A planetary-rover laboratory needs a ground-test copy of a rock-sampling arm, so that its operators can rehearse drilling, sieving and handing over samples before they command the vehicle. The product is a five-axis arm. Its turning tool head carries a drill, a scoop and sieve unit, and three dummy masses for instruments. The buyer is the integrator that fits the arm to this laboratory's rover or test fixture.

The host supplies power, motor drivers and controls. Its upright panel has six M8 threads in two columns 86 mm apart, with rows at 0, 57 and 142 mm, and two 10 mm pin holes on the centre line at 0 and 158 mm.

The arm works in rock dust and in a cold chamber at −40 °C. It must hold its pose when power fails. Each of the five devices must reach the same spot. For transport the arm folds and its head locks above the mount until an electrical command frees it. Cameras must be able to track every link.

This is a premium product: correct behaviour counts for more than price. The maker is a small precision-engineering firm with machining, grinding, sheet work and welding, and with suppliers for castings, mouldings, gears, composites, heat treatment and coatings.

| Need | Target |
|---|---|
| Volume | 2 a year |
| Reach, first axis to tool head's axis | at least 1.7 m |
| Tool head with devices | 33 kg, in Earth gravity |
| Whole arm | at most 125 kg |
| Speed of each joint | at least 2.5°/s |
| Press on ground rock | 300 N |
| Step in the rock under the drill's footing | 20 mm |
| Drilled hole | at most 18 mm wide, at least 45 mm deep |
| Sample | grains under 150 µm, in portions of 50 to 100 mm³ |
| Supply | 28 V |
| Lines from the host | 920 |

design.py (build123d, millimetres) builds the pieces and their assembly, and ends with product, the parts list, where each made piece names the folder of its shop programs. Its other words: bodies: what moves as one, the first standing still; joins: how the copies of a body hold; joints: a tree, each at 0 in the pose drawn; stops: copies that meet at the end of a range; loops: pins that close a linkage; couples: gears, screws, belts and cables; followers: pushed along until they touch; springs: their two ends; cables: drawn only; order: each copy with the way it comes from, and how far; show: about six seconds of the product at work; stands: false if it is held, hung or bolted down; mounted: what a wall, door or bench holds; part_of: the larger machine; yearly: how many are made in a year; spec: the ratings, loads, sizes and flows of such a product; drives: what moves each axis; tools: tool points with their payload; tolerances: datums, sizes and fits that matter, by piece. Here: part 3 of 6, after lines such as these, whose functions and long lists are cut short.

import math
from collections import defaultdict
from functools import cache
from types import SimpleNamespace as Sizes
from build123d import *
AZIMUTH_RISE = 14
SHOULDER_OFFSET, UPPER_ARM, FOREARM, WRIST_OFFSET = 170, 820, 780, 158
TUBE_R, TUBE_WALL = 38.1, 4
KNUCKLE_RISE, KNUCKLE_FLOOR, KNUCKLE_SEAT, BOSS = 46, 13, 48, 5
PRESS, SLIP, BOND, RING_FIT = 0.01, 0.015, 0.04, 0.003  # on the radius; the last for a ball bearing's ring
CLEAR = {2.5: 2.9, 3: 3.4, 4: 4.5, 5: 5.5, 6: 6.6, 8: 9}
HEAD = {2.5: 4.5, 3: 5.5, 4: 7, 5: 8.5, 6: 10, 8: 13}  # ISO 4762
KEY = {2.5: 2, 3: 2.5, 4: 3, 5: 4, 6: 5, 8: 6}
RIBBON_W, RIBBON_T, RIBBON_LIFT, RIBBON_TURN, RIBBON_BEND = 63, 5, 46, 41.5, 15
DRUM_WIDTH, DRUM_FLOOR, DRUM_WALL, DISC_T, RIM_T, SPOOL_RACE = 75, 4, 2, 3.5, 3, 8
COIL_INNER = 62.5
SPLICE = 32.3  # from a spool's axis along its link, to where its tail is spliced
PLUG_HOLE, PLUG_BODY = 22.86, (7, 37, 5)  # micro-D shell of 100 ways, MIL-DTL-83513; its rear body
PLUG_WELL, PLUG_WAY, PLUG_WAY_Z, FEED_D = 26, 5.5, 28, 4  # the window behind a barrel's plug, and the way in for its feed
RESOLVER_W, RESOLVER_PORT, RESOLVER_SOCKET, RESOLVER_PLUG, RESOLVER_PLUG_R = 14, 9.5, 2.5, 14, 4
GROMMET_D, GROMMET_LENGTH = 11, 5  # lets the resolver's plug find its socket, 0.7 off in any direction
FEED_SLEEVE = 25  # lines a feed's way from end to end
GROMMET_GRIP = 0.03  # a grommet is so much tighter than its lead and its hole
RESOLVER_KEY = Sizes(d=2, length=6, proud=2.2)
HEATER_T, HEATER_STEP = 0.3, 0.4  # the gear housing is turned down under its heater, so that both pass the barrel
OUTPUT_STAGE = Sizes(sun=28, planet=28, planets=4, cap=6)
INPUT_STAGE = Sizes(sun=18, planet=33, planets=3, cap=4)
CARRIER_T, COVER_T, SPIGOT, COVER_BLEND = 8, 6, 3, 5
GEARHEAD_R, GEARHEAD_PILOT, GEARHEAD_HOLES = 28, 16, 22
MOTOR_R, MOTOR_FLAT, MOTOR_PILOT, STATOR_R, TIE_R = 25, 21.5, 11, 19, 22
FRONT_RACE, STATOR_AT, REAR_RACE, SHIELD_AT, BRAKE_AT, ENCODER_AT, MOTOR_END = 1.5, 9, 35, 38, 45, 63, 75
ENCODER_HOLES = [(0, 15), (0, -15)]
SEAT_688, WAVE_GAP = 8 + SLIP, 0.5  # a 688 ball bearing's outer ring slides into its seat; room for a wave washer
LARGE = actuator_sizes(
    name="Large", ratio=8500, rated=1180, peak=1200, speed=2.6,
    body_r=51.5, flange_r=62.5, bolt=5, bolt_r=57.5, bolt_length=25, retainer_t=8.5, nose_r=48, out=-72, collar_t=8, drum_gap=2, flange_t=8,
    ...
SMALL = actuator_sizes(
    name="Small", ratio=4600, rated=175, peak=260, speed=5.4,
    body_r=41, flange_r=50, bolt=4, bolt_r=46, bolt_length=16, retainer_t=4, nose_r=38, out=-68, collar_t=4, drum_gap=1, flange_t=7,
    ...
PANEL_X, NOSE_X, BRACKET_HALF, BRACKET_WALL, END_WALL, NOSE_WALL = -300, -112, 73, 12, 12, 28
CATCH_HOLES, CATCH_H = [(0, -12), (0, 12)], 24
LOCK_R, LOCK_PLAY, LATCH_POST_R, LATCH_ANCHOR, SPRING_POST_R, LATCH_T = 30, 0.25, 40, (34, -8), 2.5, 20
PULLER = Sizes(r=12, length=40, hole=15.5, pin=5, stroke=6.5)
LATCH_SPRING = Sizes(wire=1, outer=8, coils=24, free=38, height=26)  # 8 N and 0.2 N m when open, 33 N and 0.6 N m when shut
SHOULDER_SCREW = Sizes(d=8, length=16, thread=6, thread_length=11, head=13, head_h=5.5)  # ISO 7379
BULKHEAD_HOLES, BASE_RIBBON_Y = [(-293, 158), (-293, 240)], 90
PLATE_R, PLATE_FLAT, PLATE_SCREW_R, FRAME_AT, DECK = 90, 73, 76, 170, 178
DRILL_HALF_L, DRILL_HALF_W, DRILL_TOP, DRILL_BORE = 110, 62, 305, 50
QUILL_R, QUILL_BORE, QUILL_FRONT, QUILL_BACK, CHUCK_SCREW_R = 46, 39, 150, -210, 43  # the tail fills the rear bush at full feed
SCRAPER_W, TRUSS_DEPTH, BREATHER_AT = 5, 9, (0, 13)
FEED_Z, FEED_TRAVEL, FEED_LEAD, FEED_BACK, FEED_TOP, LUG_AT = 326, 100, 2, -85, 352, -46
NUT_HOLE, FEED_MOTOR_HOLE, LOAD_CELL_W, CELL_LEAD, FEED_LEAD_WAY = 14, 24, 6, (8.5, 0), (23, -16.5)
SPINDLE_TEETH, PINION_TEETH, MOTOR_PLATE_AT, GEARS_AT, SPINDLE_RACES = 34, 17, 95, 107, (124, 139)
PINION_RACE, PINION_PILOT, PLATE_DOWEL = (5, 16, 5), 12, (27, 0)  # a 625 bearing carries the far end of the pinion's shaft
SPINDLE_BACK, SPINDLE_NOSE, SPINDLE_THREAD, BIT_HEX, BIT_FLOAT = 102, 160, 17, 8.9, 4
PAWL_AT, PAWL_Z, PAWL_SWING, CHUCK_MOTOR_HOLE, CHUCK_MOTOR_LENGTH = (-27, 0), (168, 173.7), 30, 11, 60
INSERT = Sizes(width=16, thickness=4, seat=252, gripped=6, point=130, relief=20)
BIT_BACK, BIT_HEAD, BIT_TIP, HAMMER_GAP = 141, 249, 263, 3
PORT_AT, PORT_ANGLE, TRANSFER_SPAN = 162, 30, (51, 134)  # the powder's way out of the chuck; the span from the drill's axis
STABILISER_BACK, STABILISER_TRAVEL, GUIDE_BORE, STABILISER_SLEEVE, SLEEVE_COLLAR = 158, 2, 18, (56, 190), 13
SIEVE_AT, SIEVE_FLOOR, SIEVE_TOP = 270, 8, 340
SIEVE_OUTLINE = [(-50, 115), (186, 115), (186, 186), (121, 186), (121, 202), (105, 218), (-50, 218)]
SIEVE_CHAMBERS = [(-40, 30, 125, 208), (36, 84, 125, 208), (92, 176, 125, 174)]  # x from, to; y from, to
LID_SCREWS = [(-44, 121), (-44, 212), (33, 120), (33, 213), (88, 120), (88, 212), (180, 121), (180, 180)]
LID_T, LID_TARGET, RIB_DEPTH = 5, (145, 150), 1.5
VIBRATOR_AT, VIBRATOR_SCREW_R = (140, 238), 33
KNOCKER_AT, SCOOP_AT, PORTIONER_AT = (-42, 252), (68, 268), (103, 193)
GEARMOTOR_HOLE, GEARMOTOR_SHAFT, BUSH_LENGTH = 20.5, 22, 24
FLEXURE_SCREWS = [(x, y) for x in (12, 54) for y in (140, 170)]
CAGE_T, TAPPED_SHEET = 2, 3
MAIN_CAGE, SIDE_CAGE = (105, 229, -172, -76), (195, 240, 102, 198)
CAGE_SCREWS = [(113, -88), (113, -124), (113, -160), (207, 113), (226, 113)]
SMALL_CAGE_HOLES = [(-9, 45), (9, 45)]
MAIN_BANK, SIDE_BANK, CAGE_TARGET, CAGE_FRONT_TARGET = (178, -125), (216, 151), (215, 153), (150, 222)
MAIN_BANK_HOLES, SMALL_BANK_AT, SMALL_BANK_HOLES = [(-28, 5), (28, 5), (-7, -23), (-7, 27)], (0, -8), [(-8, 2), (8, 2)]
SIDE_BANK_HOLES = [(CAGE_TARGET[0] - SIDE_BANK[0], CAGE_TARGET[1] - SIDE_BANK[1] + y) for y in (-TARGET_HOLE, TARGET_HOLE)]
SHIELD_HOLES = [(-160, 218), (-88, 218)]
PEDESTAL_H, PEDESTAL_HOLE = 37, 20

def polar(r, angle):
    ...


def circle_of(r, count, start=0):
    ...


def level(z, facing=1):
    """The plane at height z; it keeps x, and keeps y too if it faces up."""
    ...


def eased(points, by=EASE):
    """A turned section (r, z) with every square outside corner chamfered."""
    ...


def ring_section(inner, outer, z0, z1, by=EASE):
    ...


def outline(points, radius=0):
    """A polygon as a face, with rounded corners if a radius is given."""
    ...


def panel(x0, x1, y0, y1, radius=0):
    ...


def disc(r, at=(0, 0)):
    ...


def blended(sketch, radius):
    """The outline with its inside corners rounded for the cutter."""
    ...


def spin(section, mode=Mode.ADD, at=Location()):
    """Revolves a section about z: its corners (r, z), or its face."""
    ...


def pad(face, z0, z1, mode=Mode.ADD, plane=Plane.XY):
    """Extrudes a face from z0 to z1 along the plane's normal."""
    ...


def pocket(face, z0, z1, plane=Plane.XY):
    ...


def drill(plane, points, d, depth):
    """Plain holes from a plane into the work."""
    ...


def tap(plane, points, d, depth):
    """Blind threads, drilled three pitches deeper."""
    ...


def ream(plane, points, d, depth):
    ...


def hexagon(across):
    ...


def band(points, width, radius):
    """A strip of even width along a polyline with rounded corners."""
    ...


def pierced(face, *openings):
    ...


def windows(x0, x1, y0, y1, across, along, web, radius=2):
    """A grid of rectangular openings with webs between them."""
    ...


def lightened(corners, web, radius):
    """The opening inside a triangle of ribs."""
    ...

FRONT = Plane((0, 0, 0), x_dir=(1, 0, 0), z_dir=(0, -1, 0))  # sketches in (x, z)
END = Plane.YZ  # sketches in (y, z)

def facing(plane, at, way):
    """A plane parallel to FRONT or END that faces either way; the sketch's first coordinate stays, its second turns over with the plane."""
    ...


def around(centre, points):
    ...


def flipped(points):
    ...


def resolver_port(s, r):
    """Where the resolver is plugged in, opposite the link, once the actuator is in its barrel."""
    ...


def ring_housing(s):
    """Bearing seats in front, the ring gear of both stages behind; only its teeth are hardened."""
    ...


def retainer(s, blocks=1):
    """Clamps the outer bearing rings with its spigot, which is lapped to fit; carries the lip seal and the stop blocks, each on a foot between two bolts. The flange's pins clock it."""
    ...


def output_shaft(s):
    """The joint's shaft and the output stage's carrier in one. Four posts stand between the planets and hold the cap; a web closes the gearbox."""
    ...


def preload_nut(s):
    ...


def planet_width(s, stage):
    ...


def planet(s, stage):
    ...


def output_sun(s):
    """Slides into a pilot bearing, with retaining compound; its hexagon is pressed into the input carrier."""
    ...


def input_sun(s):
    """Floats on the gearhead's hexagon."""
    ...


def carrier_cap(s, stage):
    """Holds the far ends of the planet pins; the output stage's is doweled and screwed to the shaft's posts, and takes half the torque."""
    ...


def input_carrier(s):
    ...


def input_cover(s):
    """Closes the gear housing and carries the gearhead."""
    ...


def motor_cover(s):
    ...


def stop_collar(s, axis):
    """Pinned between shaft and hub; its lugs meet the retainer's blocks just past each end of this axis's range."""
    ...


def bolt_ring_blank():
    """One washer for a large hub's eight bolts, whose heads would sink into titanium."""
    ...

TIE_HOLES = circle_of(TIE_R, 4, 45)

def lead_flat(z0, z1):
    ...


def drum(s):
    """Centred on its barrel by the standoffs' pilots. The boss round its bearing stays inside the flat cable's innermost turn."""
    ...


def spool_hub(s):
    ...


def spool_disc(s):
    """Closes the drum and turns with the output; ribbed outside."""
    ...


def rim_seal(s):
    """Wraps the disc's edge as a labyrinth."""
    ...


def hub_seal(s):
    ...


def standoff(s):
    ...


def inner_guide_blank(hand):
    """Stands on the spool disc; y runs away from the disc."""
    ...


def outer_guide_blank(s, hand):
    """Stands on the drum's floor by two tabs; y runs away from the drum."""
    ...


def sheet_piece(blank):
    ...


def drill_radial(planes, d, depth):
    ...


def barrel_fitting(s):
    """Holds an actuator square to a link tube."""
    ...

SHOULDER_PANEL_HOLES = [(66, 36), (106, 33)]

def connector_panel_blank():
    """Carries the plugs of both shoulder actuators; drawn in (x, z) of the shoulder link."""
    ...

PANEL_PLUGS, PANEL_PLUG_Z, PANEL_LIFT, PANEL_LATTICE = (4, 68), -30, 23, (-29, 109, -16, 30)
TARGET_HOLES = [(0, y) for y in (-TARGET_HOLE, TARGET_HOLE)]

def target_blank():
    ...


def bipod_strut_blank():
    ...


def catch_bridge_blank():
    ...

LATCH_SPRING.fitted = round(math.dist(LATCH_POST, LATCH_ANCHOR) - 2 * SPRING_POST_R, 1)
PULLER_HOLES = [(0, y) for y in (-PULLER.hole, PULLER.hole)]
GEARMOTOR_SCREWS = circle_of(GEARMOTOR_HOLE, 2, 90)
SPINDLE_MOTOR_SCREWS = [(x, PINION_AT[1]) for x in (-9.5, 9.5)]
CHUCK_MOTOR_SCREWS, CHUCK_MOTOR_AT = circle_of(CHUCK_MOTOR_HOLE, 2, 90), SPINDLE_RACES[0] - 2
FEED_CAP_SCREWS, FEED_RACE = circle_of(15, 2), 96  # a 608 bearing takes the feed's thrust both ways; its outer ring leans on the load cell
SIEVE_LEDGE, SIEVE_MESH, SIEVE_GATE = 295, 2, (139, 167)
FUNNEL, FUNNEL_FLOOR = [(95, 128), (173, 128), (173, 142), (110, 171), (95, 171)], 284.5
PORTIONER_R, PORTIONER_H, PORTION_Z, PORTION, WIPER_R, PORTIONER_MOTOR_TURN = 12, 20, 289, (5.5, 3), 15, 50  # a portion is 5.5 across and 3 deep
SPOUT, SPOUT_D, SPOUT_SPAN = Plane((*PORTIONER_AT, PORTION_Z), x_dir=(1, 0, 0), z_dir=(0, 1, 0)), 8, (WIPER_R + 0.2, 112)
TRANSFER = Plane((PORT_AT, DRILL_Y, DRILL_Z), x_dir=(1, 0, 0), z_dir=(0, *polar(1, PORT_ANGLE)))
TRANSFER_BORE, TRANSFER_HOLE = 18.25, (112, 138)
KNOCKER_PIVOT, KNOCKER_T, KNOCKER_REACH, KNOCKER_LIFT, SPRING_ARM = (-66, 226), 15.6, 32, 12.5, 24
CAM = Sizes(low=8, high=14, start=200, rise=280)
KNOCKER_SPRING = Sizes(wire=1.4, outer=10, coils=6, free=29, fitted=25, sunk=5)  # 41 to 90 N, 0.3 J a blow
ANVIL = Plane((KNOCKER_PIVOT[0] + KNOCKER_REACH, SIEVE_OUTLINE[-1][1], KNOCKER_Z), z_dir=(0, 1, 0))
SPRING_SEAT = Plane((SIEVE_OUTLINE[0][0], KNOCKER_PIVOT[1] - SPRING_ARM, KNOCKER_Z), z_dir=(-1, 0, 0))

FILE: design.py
@cache
def make_sieve_housing():
    """Scooped soil passes the upright coarse sieve and a sill; with the drill's powder it falls through the fine sieve into a funnel. With the spout turned down, that leads to the portioner,
    which also empties it."""
    floor, (px, py) = SIEVE_AT + SIEVE_FLOOR, KNOCKER_PIVOT
    (x0, y0), (x1, y1), (x2, y2) = KNOCKER_AT, SCOOP_AT, VIBRATOR_AT
    lugs = [disc(25, KNOCKER_AT), disc(25, SCOOP_AT), disc(38, VIBRATOR_AT),
            outline([(x0, 198), (x2 + 30, 170), (x2 + 30, y2), (x1, y1 - 8), (x1 - 40, 226), (x0 + 30, 226), (x0, y0), (px + 4, y0), (px - 9, py + 4), (px - 9, py - 4)])]
    with BuildPart() as p:
        pad(blended(outline(SIEVE_OUTLINE).fuse(*lugs).clean(), 4.5), SIEVE_AT, floor)
        pad(blended(outline(SIEVE_OUTLINE), 8.5), floor, SIEVE_TOP)
        pocket([panel(*chamber, 8.5) for chamber in SIEVE_CHAMBERS[:2]] + [disc(WIPER_R + BOND, PORTIONER_AT)], floor, SIEVE_TOP)
        pocket(panel(*SIEVE_CHAMBERS[2], 8.5), SIEVE_LEDGE, SIEVE_TOP)
        pocket(outline(FUNNEL, 6.5), FUNNEL_FLOOR, SIEVE_LEDGE)
        pocket(panel(20, 46, *SIEVE_GATE), floor, SIEVE_TOP)
        pocket(panel(76, 102, *SIEVE_GATE), SIEVE_LEDGE + SIEVE_MESH, SIEVE_TOP)
        pocket(panel(-4, 24, 292, 318, 4.5), -SIEVE_OUTLINE[-1][1], -200, FRONT)  # mouth for the scoop
        drill(level(floor), FLEXURE_SCREWS, CLEAR[5], SIEVE_FLOOR)
        drill(level(floor), [KNOCKER_AT, SCOOP_AT, PORTIONER_AT, VIBRATOR_AT], 10.5, SIEVE_FLOOR)
        drill(level(floor), around(KNOCKER_AT, GEARMOTOR_SCREWS) + around(SCOOP_AT, GEARMOTOR_SCREWS), 3, SIEVE_FLOOR)
        tap(level(SIEVE_AT, -1), flipped(around(PORTIONER_AT, circle_of(GEARMOTOR_HOLE, 2, 90 + PORTIONER_MOTOR_TURN))), 3, 8.5)
        drill(level(floor), [KNOCKER_PIVOT], SHOULDER_SCREW.thread, SIEVE_FLOOR)
        drill(level(floor), around(VIBRATOR_AT, circle_of(VIBRATOR_SCREW_R, 4, 45)), CLEAR[3], SIEVE_FLOOR)
        tap(level(SIEVE_TOP), LID_SCREWS, 3, 7)
        ream(ANVIL, [(0, 0)], 6 - 2 * PRESS, 5.5)
        drill(SPRING_SEAT, [(0, 0)], KNOCKER_SPRING.outer + 0.5, KNOCKER_SPRING.sunk)
        pocket(disc(TRANSFER_BORE / 2), *TRANSFER_HOLE, TRANSFER)
        pocket(disc(SPOUT_D / 2 + 0.05), -25, 25, SPOUT)
    return p.part


@cache
def make_sieve_lid():
    """Ribbed in triangles; it carries a target."""
    (x0, y0), (_, y1) = LID_SCREWS[:2]
    fields = [[(a, y0), (b, y0), (b, y1), (a, y1)] for a, b in ((x0, LID_SCREWS[2][0]), (LID_SCREWS[2][0], 104))]
    middle = lambda field: ((field[0][0] + field[1][0]) / 2, (y0 + y1) / 2)
    with BuildPart() as p:
        pad(outline(SIEVE_OUTLINE, 4), 0, LID_T)
        pocket([lightened([field[k - 1], field[k], middle(field)], 6, 3.5) for field in fields for k in range(4)], LID_T - RIB_DEPTH, LID_T)
        drill(level(LID_T), LID_SCREWS, CLEAR[3], LID_T)
        drill(level(LID_T), around(LID_TARGET, TARGET_HOLES), 3, LID_T)
    return p.part


@cache
def make_transfer_tube():
    """Faces the chuck's port when the drill is drawn back."""
    with BuildPart() as p:
        pad(pierced(disc(9), disc(8)), *TRANSFER_SPAN)
    return p.part


WIPER_PORTS = [Plane((0, side * WIPER_R, PORTION_Z), z_dir=(0, side, 0)) for side in (-1, 1)]


def portion_wiper_section():
    floor = SIEVE_AT + SIEVE_FLOOR
    return ring_section(PORTIONER_R + 2 * SLIP, WIPER_R, floor, 2 * PORTION_Z - floor, 0.3)


@cache
def make_portion_wiper():
    """The portioner's liner: it strikes the pocket level, and seals the funnel from the spout."""
    with BuildPart() as p:
        spin(portion_wiper_section())
        drill_radial(WIPER_PORTS, SPOUT_D - 1, 5)
    return p.part


@cache
def make_portion_spout():
    """Ends outside everything else on the turret, so that it can be held over an instrument's inlet."""
    with BuildPart() as p:
        pad(pierced(disc(SPOUT_D / 2), disc(SPOUT_D / 2 - 0.5)), *SPOUT_SPAN)
    return p.part


def vibrator_can_section():
    return eased([(26, 0), (38, 0), (38, 4), (29, 4), (29, 92), (0, 92), (0, 89), (26, 89)], 0.8)


@cache
def make_vibrator_can():
    with BuildPart() as p:
        spin(vibrator_can_section())
        drill(level(4), circle_of(VIBRATOR_SCREW_R, 4, 45), CLEAR[3], 4)
    return p.part


CAN_R, CAN_SEAT = 21, -74
CAN_SCREW, CAN_PORT = Plane((0, CAN_R, CAN_SEAT + 4), z_dir=(0, 1, 0)), Plane((0, -CAN_R, CAN_SEAT + 16), z_dir=(0, -1, 0))


def motor_can_section():
    mouth, ring, bore = -8, CAN_SEAT + 8, 14 + BOND
    return eased([(0, CAN_SEAT - 2), (CAN_R, CAN_SEAT - 2), (CAN_R, mouth), (CAN_R - 1.5, mouth), (CAN_R - 1.5, ring), (bore, ring), (bore, CAN_SEAT), (0, CAN_SEAT)])


@cache
def make_knocker_motor_can():
    """Shields the gearmotor; a set screw holds it on the motor's end."""
    with BuildPart() as p:
        spin(motor_can_section())
        drill_radial([CAN_SCREW], 4, 8)
        drill_radial([CAN_PORT], 9, 3)
    return p.part


SET_SCREW = Plane((-8, 0, 7), z_dir=(-1, 0, 0))


def driven_hub(height, play=SLIP):
    """Adds the bore and set screw that take a gearmotor's 8 mm shaft."""
    drill(level(height), [(0, 0)], 8 + 2 * play, height)
    drill_radial([SET_SCREW], 3, 6)


@cache
def make_eccentric_mass():
    with BuildPart() as p:
        pad(blended(disc(8).fuse(disc(24).intersect(panel(0, 30, -30, 30)).faces()[0]).clean(), 4.5), 0, 24)
        driven_hub(24)
    return p.part


@cache
def make_knocker():
    """The cam lifts its tooth against the spring and lets it go; its head then strikes the anvil squarely, which clears the sieves."""
    face, tooth = ANVIL.origin.Y + 3 - KNOCKER_PIVOT[1], (KNOCKER_AT[0] - CAM.low - 0.5 - KNOCKER_PIVOT[0], KNOCKER_AT[1] - KNOCKER_PIVOT[1])
    seat = SPRING_SEAT.origin.X + KNOCKER_SPRING.sunk - KNOCKER_SPRING.fitted - KNOCKER_PIVOT[0]
    shape = [(-8, -SPRING_ARM - 7), (seat + 2, -SPRING_ARM - 7), (seat + 2, -12), (6, face), (KNOCKER_REACH + 5, face), (KNOCKER_REACH + 5, 5), (5, 5), (5, 18.5), tooth, (0, 30), (-8, 8)]
    with BuildPart() as p:
        pad(blended(outline(shape), 3.5), -KNOCKER_T / 2, KNOCKER_T / 2)
        drill(level(KNOCKER_T / 2), [(0, 0)], SHOULDER_SCREW.d + 2 * BOND, KNOCKER_T)
        drill(END.offset(seat + 2), [(-SPRING_ARM, 0)], KNOCKER_SPRING.outer + 0.5, 2)
    return p.part


@cache
def make_knocker_cam():
    """A snail with one drop; it turns clockwise."""
    spot = lambda share: polar(CAM.low + (CAM.high - CAM.low) * share, CAM.start + CAM.rise * share)
    drop = CAM.start + CAM.rise
    edges = [Edge.make_three_point_arc(*[spot((k + half) / 4) for half in (0, 0.5, 1)]) for k in range(4)]
    edges += [Edge.make_line(spot(1), polar(CAM.low, drop)), Edge.make_three_point_arc(polar(CAM.low, drop), polar(CAM.low, 180), spot(0))]
    with BuildPart() as p:
        pad(blended(Face(Wire(edges)), 2.2), 0, 14)
        driven_hub(14, BOND)
    return p.part


@cache
def make_knocker_spring():
    r = KNOCKER_SPRING.outer / 2
    with BuildPart() as p:
        pad(pierced(disc(r), disc(r - KNOCKER_SPRING.wire)), 0, KNOCKER_SPRING.fitted)
    return p.part


PORTIONER_FOOT = SIEVE_AT + SIEVE_FLOOR + 1.5
PORTION_POCKET = Plane((0, -PORTIONER_R, PORTION_Z - PORTIONER_FOOT), z_dir=(0, -1, 0))


def portioner_section():
    return ring_section(3.5, PORTIONER_R, 0, PORTIONER_H, 0.3)


@cache
def make_portioner():
    """A drum that fills its pocket at the funnel and tips it into the spout half a turn on; the way through is never open."""
    with BuildPart() as p:
        spin(portioner_section())
        shaft_bore(4 + BOND, 3.5 + BOND, 0, PORTIONER_H)
        drill(PORTION_POCKET, [(0, 0)], *PORTION)
    return p.part


SCOOP_LIP = 49.7


@cache
def make_scoop():
    """Closes over the sieve housing's mouth; x runs from its hinge to its lip, +y toward the housing."""
    lip = [(84, 16), (84, 40), (81, SCOOP_LIP), (34, SCOOP_LIP)]
    with BuildPart() as p:
        pad(blended(disc(8).fuse(outline([(0, -4), (22, -14), (62, -14), *lip, (22, 8), (0, 4)])).clean(), 6), 0, 14)
        pad(outline([(22, -14), (62, -14), *lip, (22, 8)]), 14, 48)
        pocket(panel(38, 80, 8, 44, 5.5), -SCOOP_LIP, -16, FRONT)
        driven_hub(14)
    return p.part


def cage_wall(height, y0, y1, across, along, start=0):
    return pierced(panel(0, height, y0, y1), *windows(start + 5, height - 6, y0 + 7, y1 - 7, along, across, 6))


def cage_floor(x0, x1, y0, y1, screws, openings):
    edge = 2 * CAGE_T
    return pierced(panel(x0, x1 - edge, y0 + edge, y1 - edge), *openings, *[disc(CLEAR[4] / 2, p) for p in screws])


def cage_blank(box, screws, openings, front, outer, inner, inner_from):
    """A tray with a front wall and two side walls."""
    x0, x1, y0, y1 = box
    edge, gap = 2 * CAGE_T, 1.5
    span, low, high = (y0 + edge + gap, y1 - edge - gap), (x0, x1 - edge - gap), (-(x1 - edge - gap), -inner_from)
    return Sizes(thickness=CAGE_T, base=cage_floor(*box, screws, openings), flanges=[
        ((x1 - edge, 0), 0, span, front(*span)), ((0, y0 + edge), -90, low, outer(*low)), ((0, y1 - edge), 90, high, inner(*high))])


def main_cage_blank():
    x0, x1, y0, y1 = MAIN_CAGE
    front = lambda a, b: pierced(panel(0, 42, a, b), *windows(5, 28, a + 7, b - 7, 1, 3, 6), *[disc(CLEAR[3] / 2, (z - DECK - 2 * CAGE_T, y)) for y, z in SHIELD_HOLES])
    openings = windows(x0 + 20, x1 - 12, y0 + 24, y1 - 16, 2, 2, 14) + windows(x0 + 20, x1 - 12, y0 + 10, y0 + 18, 2, 1, 14) + [disc(CLEAR[4] / 2, p) for p in around(MAIN_BANK, MAIN_BANK_HOLES)]
    return cage_blank(MAIN_CAGE, CAGE_SCREWS[:3], openings, front, lambda a, b: cage_wall(52, a, b, 3, 1), lambda a, b: cage_wall(42, a, b, 2, 1), x0 + 50)


def side_cage_blank():
    x0, x1, y0, y1 = SIDE_CAGE
    wall = lambda height, across: lambda a, b: cage_wall(height, a, b, across, 2)
    openings = [panel(x0 + 9, x1 - 13, CAGE_TARGET[1] + a, CAGE_TARGET[1] + b, 2) for a, b in ((-31, -22), (-12, 12), (22, 31))] + [disc(CLEAR[3] / 2, p) for p in around(SIDE_BANK, SIDE_BANK_HOLES)]
    return cage_blank(SIDE_CAGE, CAGE_SCREWS[3:], openings, wall(104, 3), wall(70, 1), wall(104, 1), x0)


def small_cage_blank():
    half, length, edge = 26, 54, 2 * CAGE_T
    floor = pierced(panel(-half + edge, half - edge, -length, length), *windows(-12, 12, -length + 8, length - 20, 1, 2, 8), *[disc(CLEAR[4] / 2, p) for p in SMALL_CAGE_HOLES],
                    *[disc(CLEAR[3] / 2, p) for p in around(SMALL_BANK_AT, SMALL_BANK_HOLES)])
    wall = cage_wall(36, -length, length, 2, 1)
    return Sizes(thickness=CAGE_T, base=floor, flanges=[((side * (half - edge), 0), 90 - 90 * side, (-length, length), wall) for side in (-1, 1)])


def cage_shield_blank():
    """Guards the main cage's plugs; drawn in (y, z)."""
    y0, y1 = MAIN_CAGE[2:]
    vents = [disc(6, (y, z)) for z, row in ((236, (-152, -126, -100)), (256, (-152, -126)), (274, (-156,))) for y in row]
    return Sizes(thickness=TAPPED_SHEET, base=pierced(outline([(y0, 212), (y1 - 4, 212), (y1 - 4, 244), (y0 + 38, 286), (y0, 286)], 4), *vents, *[disc(1.5, p) for p in SHIELD_HOLES]), flanges=[])


@cache
def make_dummy_pedestal():
    with BuildPart() as p:
        pad(panel(-PEDESTAL_HOLE - 8, PEDESTAL_HOLE + 8, -10, 10, 6), 0, PEDESTAL_H)
        pocket(panel(-12, 12, 7, PEDESTAL_H - 7, 5.5), -10, 10, FRONT)
        drill(level(PEDESTAL_H), [(x, 0) for x in (-PEDESTAL_HOLE, PEDESTAL_HOLE)], CLEAR[6], PEDESTAL_H)
    return p.part


def dummy_mass(steps, height):
    """A stepped block that stands for an instrument; steps are (x, half width) from the turret's middle outward."""
    half = [(x, w) for (x0, w), (x1, _) in zip(steps, steps[1:]) for x in (x0, x1)]
    pad(blended(outline(half + flipped(half)[::-1]), 8.5), 0, height)
    tap(level(0, -1), [(x, 0) for x in (-PEDESTAL_HOLE, PEDESTAL_HOLE)], 6, 13)


@cache
def make_brush_dummy():
    with BuildPart() as p:
        dummy_mass([(-28, 12), (66, 44), (112, 0)], 74)
    return p.part


@cache
def make_camera_dummy():
    with BuildPart() as p:
        dummy_mass([(-28, 14), (8, 42), (66, 28), (112, 0)], 66)
        pocket(panel(86, 94, -16, 16, 3.3), 0, 6)
    return p.part


CORE_SCREWS = [(x, 0) for x in (56, 88)]


@cache
def make_spectrometer_cradle():
    """The bare fork of the spectrometer's dummy, with latticed cheeks."""
    with BuildPart() as p:
        dummy_mass([(-28, 14), (30, 44), (110, 0)], 70)
        pocket(panel(40, 130, -23, 23, 6.5), 0, 60)
        for y in (-44, 23):
            pocket([lightened(t, 9, 4.5) for t in ([(44, 2), (108, 2), (44, 62)], [(108, 2), (108, 62), (44, 62)])], y, y + 21, FRONT)
        drill(level(70), CORE_SCREWS, CLEAR[5], 10)
    return p.part


@cache
def make_spectrometer_dummy():
    with BuildPart() as p:
        pad(panel(44, 102, -21, 21, 4), 8, 60)
        tap(level(60), CORE_SCREWS, 5, 12)
    return p.part


# ================================================================ bought parts, drawn simply
def turned(*sections):
    with BuildPart() as p:
        for section in sections:
            spin(section)
    return p.part


def key_socket(d, top, depth):
    pocket(hexagon(KEY[d]), top - depth, top)


@cache
def cap_screw(d, length):
    """ISO 4762."""
    r, head, tip = d / 2, HEAD[d] / 2, 0.12 * d
    with BuildPart() as p:
        spin([(0, -length), (r - tip, -length), (r, tip - length), (r, 0), (head, 0), (head, 0.9 * d), (head - 0.1 * d, d), (0, d)])
        key_socket(d, d, 0.55 * d)
    return p.part


@cache
def button_screw(d, length):
    """ISO 7380."""
    r, head, high, tip = d / 2, 0.95 * d, 0.55 * d, 0.12 * d
    with BuildPart() as p:
        spin([(0, -length), (r - tip, -length), (r, tip - length), (r, 0), (head, 0), (head, 0.15 * high), (0.86 * head, 0.5 * high), (0.45 * head, high), (0, high)])
        pocket(hexagon(KEY[d] - 0.5), 0.3 * high, high)
    return p.part

@cache
def flat_screw(d, length):
    """ISO 10642."""
    r, head, tip = d / 2, 1.12 * d, 0.12 * d
    with BuildPart() as p:
        spin([(0, -length), (r - tip, -length), (r, tip - length), (r, r - head), (head, 0), (0, 0)])
        pocket(hexagon(KEY[d] - 1), -0.4 * d, 0)
    return p.part


@cache
def set_screw(d, length):
    """ISO 4026."""
    with BuildPart() as p:
        spin(eased([(0, -length), (d / 2, -length), (d / 2, 0), (0, 0)], 0.12 * d))
        pocket(hexagon(d / 2), -length / 2, 0)
    return p.part


@cache
def dowel_pin(d, length):
    """ISO 8734."""
    return turned(eased([(0, 0), (d / 2, 0), (d / 2, length), (0, length)], 0.1 * d))


def inner_ring(bore, outside, width):
    return turned(ring_section(bore / 2, bore / 2 + 0.16 * (outside - bore), 0, width, 0.3))


def outer_ring(bore, outside, width):
    """With the balls and cage as a band that stands back from the faces."""
    band_r, ring_r = bore / 2 + 0.16 * (outside - bore) + 0.03, outside / 2 - 0.16 * (outside - bore)
    return turned(eased([(band_r, 0.4), (ring_r, 0.4), (ring_r, 0), (outside / 2, 0), (outside / 2, width), (ring_r, width), (ring_r, width - 0.4), (band_r, width - 0.4)], 0.3))


def output_bearing(s):
    return (2 * s.shaft_r, 2 * s.race_r, s.race_w)


def spool_bearing(s):
    return (2 * s.core_r, 2 * (s.core_r + SPOOL_RACE), SPOOL_RACE)


def resolver_rotor(s):
    return turned(ring_section(s.shaft_r + BOND, s.shaft_r + 3.6, *s.resolver))


def resolver_stator(s):
    """Its socket and its keyway lie sunk in its sleeve, which is the spacer between the bearings' outer rings."""
    with BuildPart() as p:
        spin(ring_section(s.shaft_r + 4, s.race_r - BOND, *s.resolver))
        drill(resolver_port(s, s.race_r), [(0, 0)], 6, RESOLVER_SOCKET)
        pocket(panel(-RESOLVER_KEY.d / 2 - SLIP, RESOLVER_KEY.d / 2 + SLIP, s.race_r - RESOLVER_KEY.proud - 0.2, s.race_r), *s.resolver)
    return p.part


def make_resolver_plug():
    r = RESOLVER_PLUG_R
    return turned(eased([(0, -RESOLVER_SOCKET), (2.97, -RESOLVER_SOCKET), (2.97, 0), (r, 0), (r, RESOLVER_PLUG), (0, RESOLVER_PLUG)], 0.3))


def grommet(lead_d, hole_d, length):
    return turned(ring_section(lead_d / 2 * (1 - GROMMET_GRIP), hole_d / 2 * (1 + GROMMET_GRIP), 0, length, 0.3))


def make_resolver_grommet():
    return grommet(2 * RESOLVER_PLUG_R, GROMMET_D, GROMMET_LENGTH)


def make_feed_grommet():
    return grommet(FEED_D, PLUG_WAY, FEED_SLEEVE)


def wave_washer(inner, outer):
    """As high as it is when free, 0.2 more than its gap."""
    return turned(ring_section(inner, outer, 0, WAVE_GAP + 0.2, 0.1))


def make_motor_wave_washer():
    return wave_washer(6.8, 7.9)


def spring_post(height):
    """A tension spring's hook lies in its groove, at this height."""
    r = SPRING_POST_R
    return turned([(0, -8), (1.6, -8), (2, -7.6), (2, 0), (r + 1, 0), (r + 1, 1.5), (r, 1.5), (r, height - 0.8), (r - 1, height - 0.8), (r - 1, height + 0.8), (r, height + 0.8), (r, height + 4), (0, height + 4)])


def make_short_spring_post():
    return spring_post(LATCH_SPRING.height - LATCH_T)


def make_long_spring_post():
    return spring_post(LATCH_SPRING.height)


def make_pin_puller():
    bore, top = PULLER.pin / 2 + 0.03, PULLER.stroke - 20
    with BuildPart() as p:
        spin(eased([(bore, 0), (PULLER.r, 0), (PULLER.r, -PULLER.length), (0, -PULLER.length), (0, -30), (5.05, -30), (5.05, top), (bore, top)]))
        pad(pierced(panel(-5, 5, -PULLER.hole - 4, PULLER.hole + 4, 4), disc(4)), -3, 0)
        drill(level(0), PULLER_HOLES, CLEAR[3], 3)
    return p.part


def make_puller_pin():
    return turned(eased([(0, -30), (5, -30), (5, -20), (PULLER.pin / 2, -20), (PULLER.pin / 2, CATCH_H - 0.5), (0, CATCH_H - 0.5)]))


def make_shoulder_screw():
    s, r = SHOULDER_SCREW, SHOULDER_SCREW.d / 2 - SLIP
    with BuildPart() as p:
        spin(eased([(0, -s.thread_length), (s.thread / 2, -s.thread_length), (s.thread / 2, 0), (r, 0), (r, s.length), (s.head / 2, s.length), (s.head / 2, s.length + s.head_h), (0, s.length + s.head_h)], 0.2))
        key_socket(5, s.length + s.head_h, 3.3)
    return p.part


def lip_seal(s):
    """As fitted. Free, its lip is 0.6 under the shaft and its case 0.25 over the bore"""
    inner, outer, z0, z1 = s.seal_r, s.seal_r + s.seal_w + 4 * PRESS, s.nut_face - s.seal_w - 1, s.nut_face - 1
    return turned(eased([(inner + 0.4, z0), (outer, z0), (outer, z1), (outer - 1.2, z1), (outer - 1.2, z0 + 2), (inner + 1.2, z0 + 2), (inner + 1.2, z1), (inner, z1), (inner, z1 - 1.5)], 0.3))


def make_quill_scraper():
    """As fitted, with its lip toward the rock. Free, the lip is 0.6 under the quill"""
    back, front, outer = DRILL_HALF_L, DRILL_HALF_L + SCRAPER_W, DRILL_BORE + 4 * PRESS
    return turned(eased([(QUILL_R + 0.8, back), (outer, back), (outer, front), (QUILL_R + 1.4, front), (QUILL_R, front + 2), (QUILL_R, front)], 0.3))


def make_breather():
    """Filters the air that the quill draws in as it feeds."""
    with BuildPart() as p:
        spin([(0, -5), (2.5, -5), (2.5, 0), (3.6, 0), (3.6, 5), (2.6, 6), (0, 6)])
        pad(hexagon(8), 0, 3)
    return p.part


def needle_bearing(s, stage):
    return turned(ring_section(s.pin / 2 + 0.02, s.pin / 2 + 2, 0, planet_width(s, stage), 0.3))


def gearhead_case(s):
    end = s.gearhead
    with BuildPart() as p:
        spin(eased([(7.03, -COVER_T), (GEARHEAD_PILOT, -COVER_T), (GEARHEAD_PILOT, 0), (GEARHEAD_R, 0), (GEARHEAD_R, end), (MOTOR_PILOT, end), (MOTOR_PILOT, end - 2.5), (6.03, end - 2.5), (6.03, end - 8),
                    (18, end - 8), (18, 6), (7.03, 6)]))
        drill(level(0, -1), circle_of(GEARHEAD_HOLES, 4), 4, 8)
        drill(level(end), TIE_HOLES, 3, 9)
    return p.part


def gearhead_output(s):
    collar = -COVER_T - SPIGOT
    with BuildPart() as p:
        spin([(0, collar), (7, collar), (7, 6.2), (17.5, 6.2), (17.5, s.gearhead - 16.2), (0, s.gearhead - 16.2)])
        pad(hexagon(s.drive_hex), collar - 13, collar)
    return p.part


def shaft_bore(r, flat, z0, z1):
    pocket(disc(r).intersect(panel(-r - 1, flat, -r - 1, r + 1)).faces()[0], z0, z1)


def gearhead_input(s):
    end = s.gearhead
    with BuildPart() as p:
        spin([(0, end - 16), (17.5, end - 16), (17.5, end - 8.2), (6, end - 8.2), (6, end - 3), (0, end - 3)])
        shaft_bore(3.02, 2.53, end - 12.5, end)
    return p.part


def make_motor_stator():
    return turned([(11.5, STATOR_AT), (STATOR_R - 0.4, STATOR_AT), (STATOR_R, STATOR_AT + 0.4), (STATOR_R, STATOR_AT + 15), (17.5, STATOR_AT + 15), (17, STATOR_AT + 23), (12.5, STATOR_AT + 23), (11.5, STATOR_AT + 15)])


def make_motor_rotor():
    return turned(ring_section(5, 11, STATOR_AT + 1, STATOR_AT + 16))


def make_brake_body():
    with BuildPart() as p:
        spin(eased([(6, BRAKE_AT), (MOTOR_R, BRAKE_AT), (MOTOR_R, BRAKE_AT + 3), (18.5, BRAKE_AT + 3), (18.5, ENCODER_AT), (6, ENCODER_AT), (6, BRAKE_AT + 7.2), (16, BRAKE_AT + 7.2), (16, BRAKE_AT + 2.8), (6, BRAKE_AT + 2.8)]))
        lead_flat(BRAKE_AT, ENCODER_AT)
        drill(level(BRAKE_AT + 3), TIE_HOLES, CLEAR[3], 3)
        drill(level(ENCODER_AT), ENCODER_HOLES, 2.5, 6)
    return p.part


def make_brake_disc():
    with BuildPart() as p:
        spin([(0, BRAKE_AT + 1.5), (5.5, BRAKE_AT + 1.5), (5.5, BRAKE_AT + 3), (15.5, BRAKE_AT + 3), (15.5, BRAKE_AT + 7), (5.5, BRAKE_AT + 7), (5.5, BRAKE_AT + 9.5), (0, BRAKE_AT + 9.5)])
        shaft_bore(3.52, 3.03, BRAKE_AT, BRAKE_AT + 10)
    return p.part


def make_encoder_body():
    with BuildPart() as p:
        spin(eased([(3, ENCODER_AT), (18, ENCODER_AT), (18, ENCODER_AT + 9), (0, ENCODER_AT + 9), (0, ENCODER_AT + 8), (10, ENCODER_AT + 8), (10, ENCODER_AT + 2), (3, ENCODER_AT + 2)]))
        drill(level(ENCODER_AT + 9), ENCODER_HOLES, CLEAR[2.5], 9)
    return p.part


def make_encoder_wheel():
    return turned([(2.5 + BOND, ENCODER_AT + 2.5), (9.5, ENCODER_AT + 2.5), (9.5, ENCODER_AT + 3.5), (4.5, ENCODER_AT + 3.5), (4.5, ENCODER_AT + 7), (2.5 + BOND, ENCODER_AT + 7)])


def heater(r, z0, z1):
    return turned([(r + 0.03, z0), (r + HEATER_T, z0), (r + HEATER_T, z1), (r + 0.03, z1)])


def cable_spiral(s):
    """The flat cable's loose turns in a drum, from the way out inward; opposite the way out they spring toward the wall.
    With the working turn the elbow's are 2.0 m long and can wind to 5.4 turns, of which it needs 5.0; the elevation's 2.2 m give 5.8 for 5.1, the turret's 1.3 m 3.8 for 3.7."""
    pitch, top = (s.exit_r - COIL_INNER) / s.turns, drum_tail(s)
    reach = lambda k, r: (r - k * pitch / 2 + s.bulge * (k % 2)) * (-1) ** k
    arcs = [Edge.make_three_point_arc((0, reach(k, r)), (-(reach(k, r) - reach(k + 1, r)) / 2, (reach(k, r) + reach(k + 1, r)) / 2), (0, reach(k + 1, r)))
            for r in (s.exit_r, s.exit_r + RIBBON_T) for k in range(2 * s.turns)]
    ends = [Edge.make_line((0, r), (0, r + RIBBON_T)) for r in (s.exit_r, COIL_INNER)]
    with BuildPart() as p:
        pad([Face(Wire(arcs + ends)), panel(0, RIBBON_W / 2, s.exit_r, s.exit_r + RIBBON_T)], top - RIBBON_W, top)
    return p.part


TAIL, HALF_T, HALF_W = 10, RIBBON_T / 2, RIBBON_W / 2
ON_SADDLE = RIBBON_LIFT + HALF_T


def drum_tail(s):
    return s.drum_face - DRUM_FLOOR - 1


def flat_run(points, lift, plane):
    """Adds flat cable that turns in its own plane, lift to lift + thickness behind the given one."""
    pad(band(points, RIBBON_W, RIBBON_TURN), -lift - RIBBON_T, -lift, plane=plane)


def bent_run(points, radius, middle, plane=Plane.XY):
    pad(band(points, RIBBON_T, radius), middle - HALF_W, middle + HALF_W, plane=plane)


def make_spool_tail():
    """A spiral's own inner end, which turns toward its link. The disc's slot passes over it, so that it is spliced outside the closed drum; y runs away from the disc."""
    with BuildPart() as p:
        pad(band([(0, -TAIL), (0, KNUCKLE_RISE), (60, KNUCKLE_RISE)], RIBBON_W, RIBBON_TURN), -HALF_T, HALF_T)
        pocket(panel(SPLICE, 70, -TAIL, 2 * KNUCKLE_RISE), -HALF_T, HALF_T)
    return p.part


def spliced(at, plane):
    """Leaves out the stretch that a spool's tail makes, round this place along the plane's first axis."""
    pocket(panel(at - SPLICE, at + SPLICE, -300, 300), -2 * RIBBON_LIFT, 2 * RIBBON_LIFT, plane)


def make_base_cable():
    high, y = -LARGE.link_plane, BASE_RIBBON_Y + HALF_T
    with BuildPart() as p:
        flat_run([(0, -LARGE.disc_face - TAIL), (0, high), (60, high)], -RIBBON_LIFT - RIBBON_T, END)
        spliced(0, END)
        bent_run([(ON_SADDLE, 60), (ON_SADDLE, y), (PANEL_X + 30, y)], 20, high)
    return p.part


def make_shoulder_cable():
    r = LARGE.exit_r + HALF_T
    with BuildPart() as p:
        flat_run([(SHOULDER_OFFSET, drum_tail(LARGE)), (SHOULDER_OFFSET, 0), (110, 0)], -LARGE.exit_r - RIBBON_T, Plane.XY)
        bent_run([(110, r), (r, r), (r, AZIMUTH_RISE - drum_tail(LARGE))], RIBBON_BEND, 0, FRONT)
    return p.part


def make_upper_arm_cable():
    with BuildPart() as p:
        flat_run([(0, -KNUCKLE_RISE - TAIL), (0, 0), (UPPER_ARM, 0), (UPPER_ARM, -KNUCKLE_RISE - TAIL)], RIBBON_LIFT, FRONT)
        for at in (0, UPPER_ARM):
            spliced(at, FRONT)
    return p.part


def make_forearm_cable():
    near, far = LARGE.exit_r + HALF_T, SMALL.exit_r + HALF_T
    with BuildPart() as p:
        flat_run([(0, drum_tail(LARGE)), (0, 0), (50, 0)], LARGE.exit_r, FRONT)
        bent_run([(50, near), (80, near), (135, ON_SADDLE), (FOREARM - 135, ON_SADDLE), (FOREARM - 75, far), (FOREARM - 50, far)], 25, 0)
        flat_run([(FOREARM, drum_tail(SMALL)), (FOREARM, 0), (FOREARM - 50, 0)], SMALL.exit_r, FRONT)
    return p.part


def make_wrist_cable():
    x = WRIST_OFFSET - SMALL.exit_r - HALF_T
    with BuildPart() as p:
        flat_run([(0, TAIL), (0, -KNUCKLE_RISE), (60, -KNUCKLE_RISE)], RIBBON_LIFT, FRONT)
        spliced(0, FRONT)
        bent_run([(60, ON_SADDLE), (x, ON_SADDLE), (x, -drum_tail(SMALL))], RIBBON_BEND, -KNUCKLE_RISE)
    return p.part


TURRET_RIBBON, TURRET_SPLICE = DECK + CAGE_T, 80


def make_turret_spool_tail():
    """The turret spiral's own inner end. It is drawn through disc, plate and frame as they go on, and is then bent over and spliced on the open deck."""
    with BuildPart() as p:
        bent_run([(ON_SADDLE, -SMALL.disc_face - TAIL), (ON_SADDLE, TURRET_RIBBON + HALF_T), (TURRET_SPLICE, TURRET_RIBBON + HALF_T)], RIBBON_BEND, 0, FRONT)
    return p.part


def make_turret_cable():
    fan = [(TURRET_SPLICE, -HALF_W), (124, -HALF_W), (124, -164), (220, -164), (220, -86), (150, -86), (150, 120), (232, 120), (232, 183), (112, 183), (112, HALF_W), (TURRET_SPLICE, HALF_W)]
    with BuildPart() as p:
        pad(outline(fan), TURRET_RIBBON, TURRET_RIBBON + RIBBON_T)
        for at, holes, size in ((MAIN_BANK, MAIN_BANK_HOLES, 4), (SIDE_BANK, SIDE_BANK_HOLES, 3)):
            drill(level(TURRET_RIBBON + RIBBON_T), around(at, holes), CLEAR[size], RIBBON_T)
    return p.part


BRANCH_LENGTH, BRANCH_PLUG, BRANCH_LEG, BRANCH_LAP, FLEX_T = 120, 72, 22, 12, 0.7  # the plug's angle from the flat cable; each leg laps under that cable's edge


def flex_patch(x0, x1, a0, a1):
    """Adds a thin flex layer on a link tube, between two angles from the flat cable toward +z."""
    skin = pierced(disc(TUBE_R + FLEX_T), disc(TUBE_R + BOND))
    pad(skin.intersect(outline([(0, 0), polar(90, a0), polar(90, (a0 + a1) / 2), polar(90, a1)])).faces()[0], x0, x1, plane=END)


def flex_leg(x0, x1):
    """Adds the tab that leaves the flat cable's underside and drops to the tube."""
    under, edge = RIBBON_LIFT - FLEX_T / 2, HALF_W + 2.5
    pad(band([(under, HALF_W - BRANCH_LAP), (under, edge), (10, edge)], FLEX_T, 2.5).face().cut(disc(TUBE_R + FLEX_T / 2)), x0, x1, plane=END)


def flex_branch(ends, length=BRANCH_LENGTH):
    with BuildPart() as p:
        flex_patch(-length / 2, length / 2 if 1 in ends else 30, BRANCH_PLUG - 14, BRANCH_PLUG + 14)
        for end in ends:
            flex_leg(*sorted((end * length / 2, end * (length / 2 - BRANCH_LEG))))
    return p.part


def make_flex_band():
    with BuildPart() as p:
        flex_patch(-14, 14, BRANCH_PLUG - 14, 125)
        flex_leg(-14, 14)
    return p.part


def make_panel_flex():
    """Fans the shoulder's feeds out behind the connector panel's lattice; a tongue goes to each plug's rear body."""
    (x0, x1, low, high), (across, along, _) = PANEL_LATTICE, PLUG_BODY
    tongues = [panel(x - along / 2, x + along / 2, PANEL_PLUG_Z + across / 2 + BOND, low) for x in PANEL_PLUGS]
    with BuildPart() as p:
        pad(pierced(panel(x0, x1, low, high, 2).fuse(*tongues).clean(), *[disc(5.5, at) for at in SHOULDER_PANEL_HOLES]), 0, FLEX_T)
    return p.part


def make_inline_plug():
    """A mated pair of micro-D connectors."""
    with BuildPart() as p:
        pad(panel(-17, 17, -9, 9), 0, 5)
        pad(panel(-7, 7, -12, 12, 2), 0, 8)
    return p.part


def make_joint_plug():
    """A keyed micro-D socket with its plug. The feed from the flat cable enters the socket's rear body; the actuator's leads leave the plug."""
    across, along, deep = PLUG_BODY
    with BuildPart() as p:
        pad(panel(-across / 2, across / 2, -along / 2, along / 2, 1), -deep, 0)
        pad(panel(-5, 5, -27.45, 27.45, 2), 0, 2)
        pad(outline([(-5, -19), (5, -17), (5, 17), (-5, 19)], 1.5), 2, 14)
        drill(level(2), [(0, -PLUG_HOLE), (0, PLUG_HOLE)], CLEAR[3], 2)
    return p.part


def make_bulkhead_connector():
    (x, low), (_, high) = BULKHEAD_HOLES
    with BuildPart() as p:
        pad(panel(PANEL_X, PANEL_X + 30, low - 7, high + 7, 3), -BRACKET_HALF - 5, -BRACKET_HALF, plane=FRONT)
        pad(panel(PANEL_X, PANEL_X + 30, low + 7, high - 7, 3), -BRACKET_HALF - 34, -BRACKET_HALF, plane=FRONT)
        drill(facing(FRONT, -BRACKET_HALF - 5, -1), flipped(BULKHEAD_HOLES), CLEAR[4], 5)
    return p.part


def connector_bank(length, width, height, shells, holes, screw):
    with BuildPart() as p:
        pad(panel(-length / 2, length / 2, -width / 2, width / 2, 2), 0, height)
        pad([disc(6, at) for at in shells], height, height + 14)
        drill(level(0, -1), flipped(holes), screw, 9)
    return p.part


MAIN_SHELLS = [(x, y) for x in (-24, 0, 24) for y in (-17, 17)]


def gearmotor_case(half=8, hole=GEARMOTOR_HOLE):
    with BuildPart() as p:
        spin(eased([(4.03, 0), (16, 0), (16, -44), (14, -44), (14, -74), (0, -74), (0, -10.2), (4.03, -10.2)]))
        pad(pierced(panel(-half, half, -hole - 4, hole + 4, 4), disc(5)), -3, 0)
        drill(level(0), circle_of(hole, 2, 90), CLEAR[3], 3)
    return p.part


def flatted_shaft(length):
    with BuildPart() as p:
        spin(eased([(0, -10), (4, -10), (4, length), (0, length)]))
        pocket(panel(-5, -3.5, -4, 4), 9, length)
    return p.part


def make_vibrator_motor():
    with BuildPart() as p:
        spin(eased([(4.03, 0), (38, 0), (38, -10), (35, -10), (35, -52), (26, -56), (26, -123), (0, -123), (0, -10.2), (4.03, -10.2)], 1))
        drill(level(0), circle_of(VIBRATOR_SCREW_R, 4, 45), 3, 9.5)
    return p.part


def make_spindle_gearmotor():
    with BuildPart() as p:
        spin(eased([(3.03, 3), (PINION_PILOT / 2, 3), (PINION_PILOT / 2, 0), (13, 0), (13, -58), (0, -58), (0, -10.2), (3.03, -10.2)]))
        drill(level(0), [(x, 0) for x, _ in SPINDLE_MOTOR_SCREWS], 3, 6)
    return p.part


def make_spindle_gearmotor_shaft():
    """Ordered long, with a journal beyond the pinion."""
    seat, step, journal = GEARS_AT - MOTOR_PLATE_AT, CHUCK_MOTOR_AT - MOTOR_PLATE_AT - 0.5, PINION_RACE[0] / 2 - PRESS
    with BuildPart() as p:
        spin(eased([(0, -10), (3, -10), (3, step), (journal, step), (journal, step + 5.5), (0, step + 5.5)]))
        pocket(panel(-4, 4, 2.5, 4), seat, step)
    return p.part


def make_spindle_locknut():
    """KM3, DIN 981."""
    with BuildPart() as p:
        spin(ring_section(SPINDLE_THREAD / 2, 14, GEARS_AT - 5, GEARS_AT))
        pocket([Rot(0, 0, 90 * k) * panel(12, 15, -2, 2) for k in range(4)], GEARS_AT - 5, GEARS_AT)
    return p.part


def make_chuck_gearmotor():
    with BuildPart() as p:
        spin(eased([(3.03, 0), (8, 0), (8, -CHUCK_MOTOR_LENGTH), (0, -CHUCK_MOTOR_LENGTH), (0, -10.2), (3.03, -10.2)]))
        pad(pierced(panel(-4, 4, -CHUCK_MOTOR_HOLE - 4, CHUCK_MOTOR_HOLE + 4, 3), disc(3.5)), -2.5, 0)
        drill(level(0), CHUCK_MOTOR_SCREWS, CLEAR[3], 2.5)
    return p.part


def make_chuck_gearmotor_shaft():
    seat, end = PAWL_Z[0] - CHUCK_MOTOR_AT, PAWL_Z[1] - CHUCK_MOTOR_AT - 0.3
    with BuildPart() as p:
        spin(eased([(0, -10), (3, -10), (3, end), (0, end)]))
        pocket(panel(2.5, 4, -4, 4), seat - 1, end)
    return p.part


def make_carbide_insert():
    """Roof-shaped, with each lip relieved behind its edge."""
    r, t, fall = INSERT.width / 2, INSERT.thickness / 2, 90 - INSERT.point / 2
    shoulder, (along, down) = BIT_TIP - r * math.tan(math.radians(fall)), polar(1, -fall)
    relief = outline([(0, 0), polar(3 * t, INSERT.relief), (3 * t, -3), (0, -3)])
    with BuildPart() as p:
        pad(outline([(-r, INSERT.seat), (r, INSERT.seat), (r, shoulder), (0, BIT_TIP), (-r, shoulder)]), -t, t, plane=FRONT)
        pocket(pierced(disc(2 * r), disc(r)), INSERT.seat, BIT_TIP)
        for side in (-1, 1):
            pocket(relief, -3, 2 * r, Plane((0, side * t, BIT_TIP), x_dir=(0, -side, 0), z_dir=(side * along, 0, down)))
    return p.part


def make_knocker_anvil():
    return turned(eased([(0, -5), (3, -5), (3, 0), (5, 0), (5, 3), (0, 3)]))


HAMMER_AT, HAMMER_STROKE = -38, 5


def make_hammer_magnet():
    with BuildPart() as p:
        spin(eased([(0, HAMMER_AT), (QUILL_BORE - BOND, HAMMER_AT), (QUILL_BORE - BOND, HAMMER_AT + 68), (4.03, HAMMER_AT + 68), (4.03, HAMMER_AT + 58), (22, HAMMER_AT + 58), (22, HAMMER_AT + 14), (0, HAMMER_AT + 14)]))
        drill(level(HAMMER_AT + 68), [(0, -30)], 8, 68)
    return p.part


def make_hammer():
    back, tip = HAMMER_AT + 14 + HAMMER_STROKE, BIT_BACK - HAMMER_GAP
    return turned(eased([(0, back), (21.9, back), (21.9, back + 32), (4, back + 32), (4, tip), (0, tip)]))


def make_feed_screw():
    back, head = FEED_BACK + 10, LUG_AT - 12.3
    with BuildPart() as p:
        spin(eased([(0, back), (7, back), (7, head), (5, head), (5, FEED_RACE), (4 + RING_FIT, FEED_RACE), (4 + RING_FIT, FEED_RACE + 6.5), (4, FEED_RACE + 7), (4, FEED_RACE + 12), (0, FEED_RACE + 12)], 0.3))
        shaft_bore(4.02, 3.53, back, FEED_BACK + GEARMOTOR_SHAFT + 0.5)
    return p.part


def make_feed_nut():
    with BuildPart() as p:
        spin(eased([(0, LUG_AT - 10), (10, LUG_AT - 10), (10, LUG_AT + 12), (0, LUG_AT + 12)]))
        pad(panel(-NUT_HOLE - 3.5, NUT_HOLE + 3.5, -10.25, 10.25, 6), LUG_AT - 12, LUG_AT - 8)
        drill(level(LUG_AT + 12), [(0, 0)], 10.06, 24)
        drill(level(LUG_AT - 8), circle_of(NUT_HOLE, 2), CLEAR[3], 4)
    return p.part


def make_feed_load_cell():
    """Its raised rim bears on the bearing's outer ring alone."""
    back, r = FEED_RACE - LOAD_CELL_W, 11 - SLIP
    return turned(eased([(5.5, back), (r, back), (r, FEED_RACE), (9.2, FEED_RACE), (9.2, FEED_RACE - 0.5), (5.5, FEED_RACE - 0.5)], 0.2))


def make_feed_locknut():
    """ISO 4035, M8."""
    with BuildPart() as p:
        pad(pierced(hexagon(13), disc(4)), 0, 4)
        spin([(0, 0), (6.5, 0), (7.6, 0.8), (7.6, 3.2), (6.5, 4), (0, 4)], Mode.INTERSECT)
    return p.part


SWITCH_BACK, SWITCH_COLLAR = STABILISER_BACK - 34, STABILISER_BACK - 14


def make_contact_switch():
    back, front = SWITCH_BACK, STABILISER_BACK - 6
    return turned(eased([(0, back), (7, back), (7, front), (3.03, front), (3.03, SWITCH_COLLAR), (4.55, SWITCH_COLLAR), (4.55, SWITCH_COLLAR - 8), (0, SWITCH_COLLAR - 8)]))


def make_switch_plunger():
    return turned([(0, SWITCH_COLLAR - 4), (4.5, SWITCH_COLLAR - 4), (4.5, SWITCH_COLLAR), (3, SWITCH_COLLAR), (3, STABILISER_BACK), (2, STABILISER_BACK), (2, STABILISER_BACK + 6), (0, STABILISER_BACK + 6)])


def make_coarse_sieve():
    wall = SIEVE_CHAMBERS[0][1]
    with BuildPart() as p:
        pad(panel(wall - SIEVE_MESH, wall, SIEVE_GATE[0] - 5, SIEVE_GATE[1] + 5), SIEVE_AT + SIEVE_FLOOR, SIEVE_TOP - 0.1)
    return p.part


def make_fine_sieve():
    x0, x1, y0, y1 = SIEVE_CHAMBERS[2]
    with BuildPart() as p:
        pad(panel(x0 + 0.1, x1 - 0.1, y0 + 0.1, y1 - 0.1, 8.5), SIEVE_LEDGE, SIEVE_LEDGE + SIEVE_MESH)
    return p.part


def make_accelerometer():
    with BuildPart() as p:
        pad(panel(-5, 5, -5, 5, 1), 0, 10)
    return p.part


# ================================================================ pieces that come from a shared drawing
def make_bipod_strut():
    return sheet_piece(bipod_strut_blank())


def make_bolt_ring():
    return sheet_piece(bolt_ring_blank())


def make_catch_bridge():
    return sheet_piece(catch_bridge_blank())


def make_large_ring_housing():
    return ring_housing(LARGE)


def make_large_output_shaft():
    return output_shaft(LARGE)


def make_pilot_bearing_outer():
    return outer_ring(10, 19, 5)


def make_pilot_bearing_inner():
    return inner_ring(10, 19, 5)


def make_large_output_needle_bearing():
    return needle_bearing(LARGE, OUTPUT_STAGE)


def make_large_output_planet():
    return planet(LARGE, OUTPUT_STAGE)


def make_large_output_cap():
    return carrier_cap(LARGE, OUTPUT_STAGE)


def make_large_output_bearing_outer():
    return outer_ring(*output_bearing(LARGE))


def make_large_output_bearing_inner():
    return inner_ring(*output_bearing(LARGE))


def make_large_resolver_stator():
    return resolver_stator(LARGE)


def make_large_resolver_rotor():
    return resolver_rotor(LARGE)


def make_large_preload_nut():
    return preload_nut(LARGE)


def make_large_lip_seal():
    return lip_seal(LARGE)


def make_large_retainer():
    return retainer(LARGE)


def make_elevation_retainer():
    """The elevation's range leaves room for two blocks, so that its stop takes a pure couple."""
    return retainer(LARGE, 2)


def make_large_input_carrier():
    return input_carrier(LARGE)


def make_large_output_sun():
    return output_sun(LARGE)


def make_large_input_needle_bearing():
    return needle_bearing(LARGE, INPUT_STAGE)


def make_large_input_planet():
    return planet(LARGE, INPUT_STAGE)


def make_large_input_cap():
    return carrier_cap(LARGE, INPUT_STAGE)


def make_large_input_sun():
    return input_sun(LARGE)


def make_large_gearhead_case():
    return gearhead_case(LARGE)


def make_large_gearhead_output():
    return gearhead_output(LARGE)


def make_large_gearhead_input():
    return gearhead_input(LARGE)


def make_large_input_cover():
    return input_cover(LARGE)


def make_motor_heater():
    return heater(MOTOR_R, 6, 22)


def make_motor_bearing_outer():
    return outer_ring(8, 16, 5)


def make_motor_bearing_inner():
    return inner_ring(8, 16, 5)


def make_large_motor_cover():
    return motor_cover(LARGE)


def make_large_gearbox_heater():
    return heater(LARGE.tail_r, LARGE.barrel_top + 2, LARGE.back - 1)


def make_azimuth_stop_collar():
    return stop_collar(LARGE, "azimuth")


def make_large_standoff():
    return standoff(LARGE)


def make_large_drum():
    return drum(LARGE)


def make_large_spool_hub():
    return spool_hub(LARGE)


def make_large_spool_bearing_outer():
    return outer_ring(*spool_bearing(LARGE))


def make_large_spool_bearing_inner():
    return inner_ring(*spool_bearing(LARGE))


def make_large_cable_spiral():
    return cable_spiral(LARGE)


def make_large_spool_disc():
    return spool_disc(LARGE)


def make_large_rim_seal():
    return rim_seal(LARGE)


def make_elevation_stop_collar():
    return stop_collar(LARGE, "elevation")


def make_large_hub_seal():
    return hub_seal(LARGE)


def make_large_outer_guide():
    return sheet_piece(outer_guide_blank(LARGE, 1))


def make_connector_panel():
    return sheet_piece(connector_panel_blank())


def make_inner_guide():
    return sheet_piece(inner_guide_blank(1))


def make_sighting_target():
    return sheet_piece(target_blank())


def make_flex_branch():
    return flex_branch((-1, 1))


def make_flex_tab():
    return flex_branch((-1,))


def make_short_flex_branch():
    return flex_branch((-1, 1), 80)


def make_large_barrel_fitting():
    return barrel_fitting(LARGE)


def make_small_barrel_fitting():
    return barrel_fitting(SMALL)


def make_elbow_stop_collar():
    return stop_collar(LARGE, "elbow")


def make_small_ring_housing():
    return ring_housing(SMALL)


def make_small_output_shaft():
    return output_shaft(SMALL)


def make_small_output_needle_bearing():
    return needle_bearing(SMALL, OUTPUT_STAGE)


def make_small_output_planet():
    return planet(SMALL, OUTPUT_STAGE)


def make_small_output_cap():
    return carrier_cap(SMALL, OUTPUT_STAGE)


def make_small_output_bearing_outer():
    return outer_ring(*output_bearing(SMALL))


def make_small_output_bearing_inner():
    return inner_ring(*output_bearing(SMALL))


def make_small_resolver_stator():
    return resolver_stator(SMALL)


def make_small_resolver_rotor():
    return resolver_rotor(SMALL)


def make_small_preload_nut():
    return preload_nut(SMALL)


def make_small_lip_seal():
    return lip_seal(SMALL)


def make_small_retainer():
    return retainer(SMALL)


def make_small_input_carrier():
    return input_carrier(SMALL)
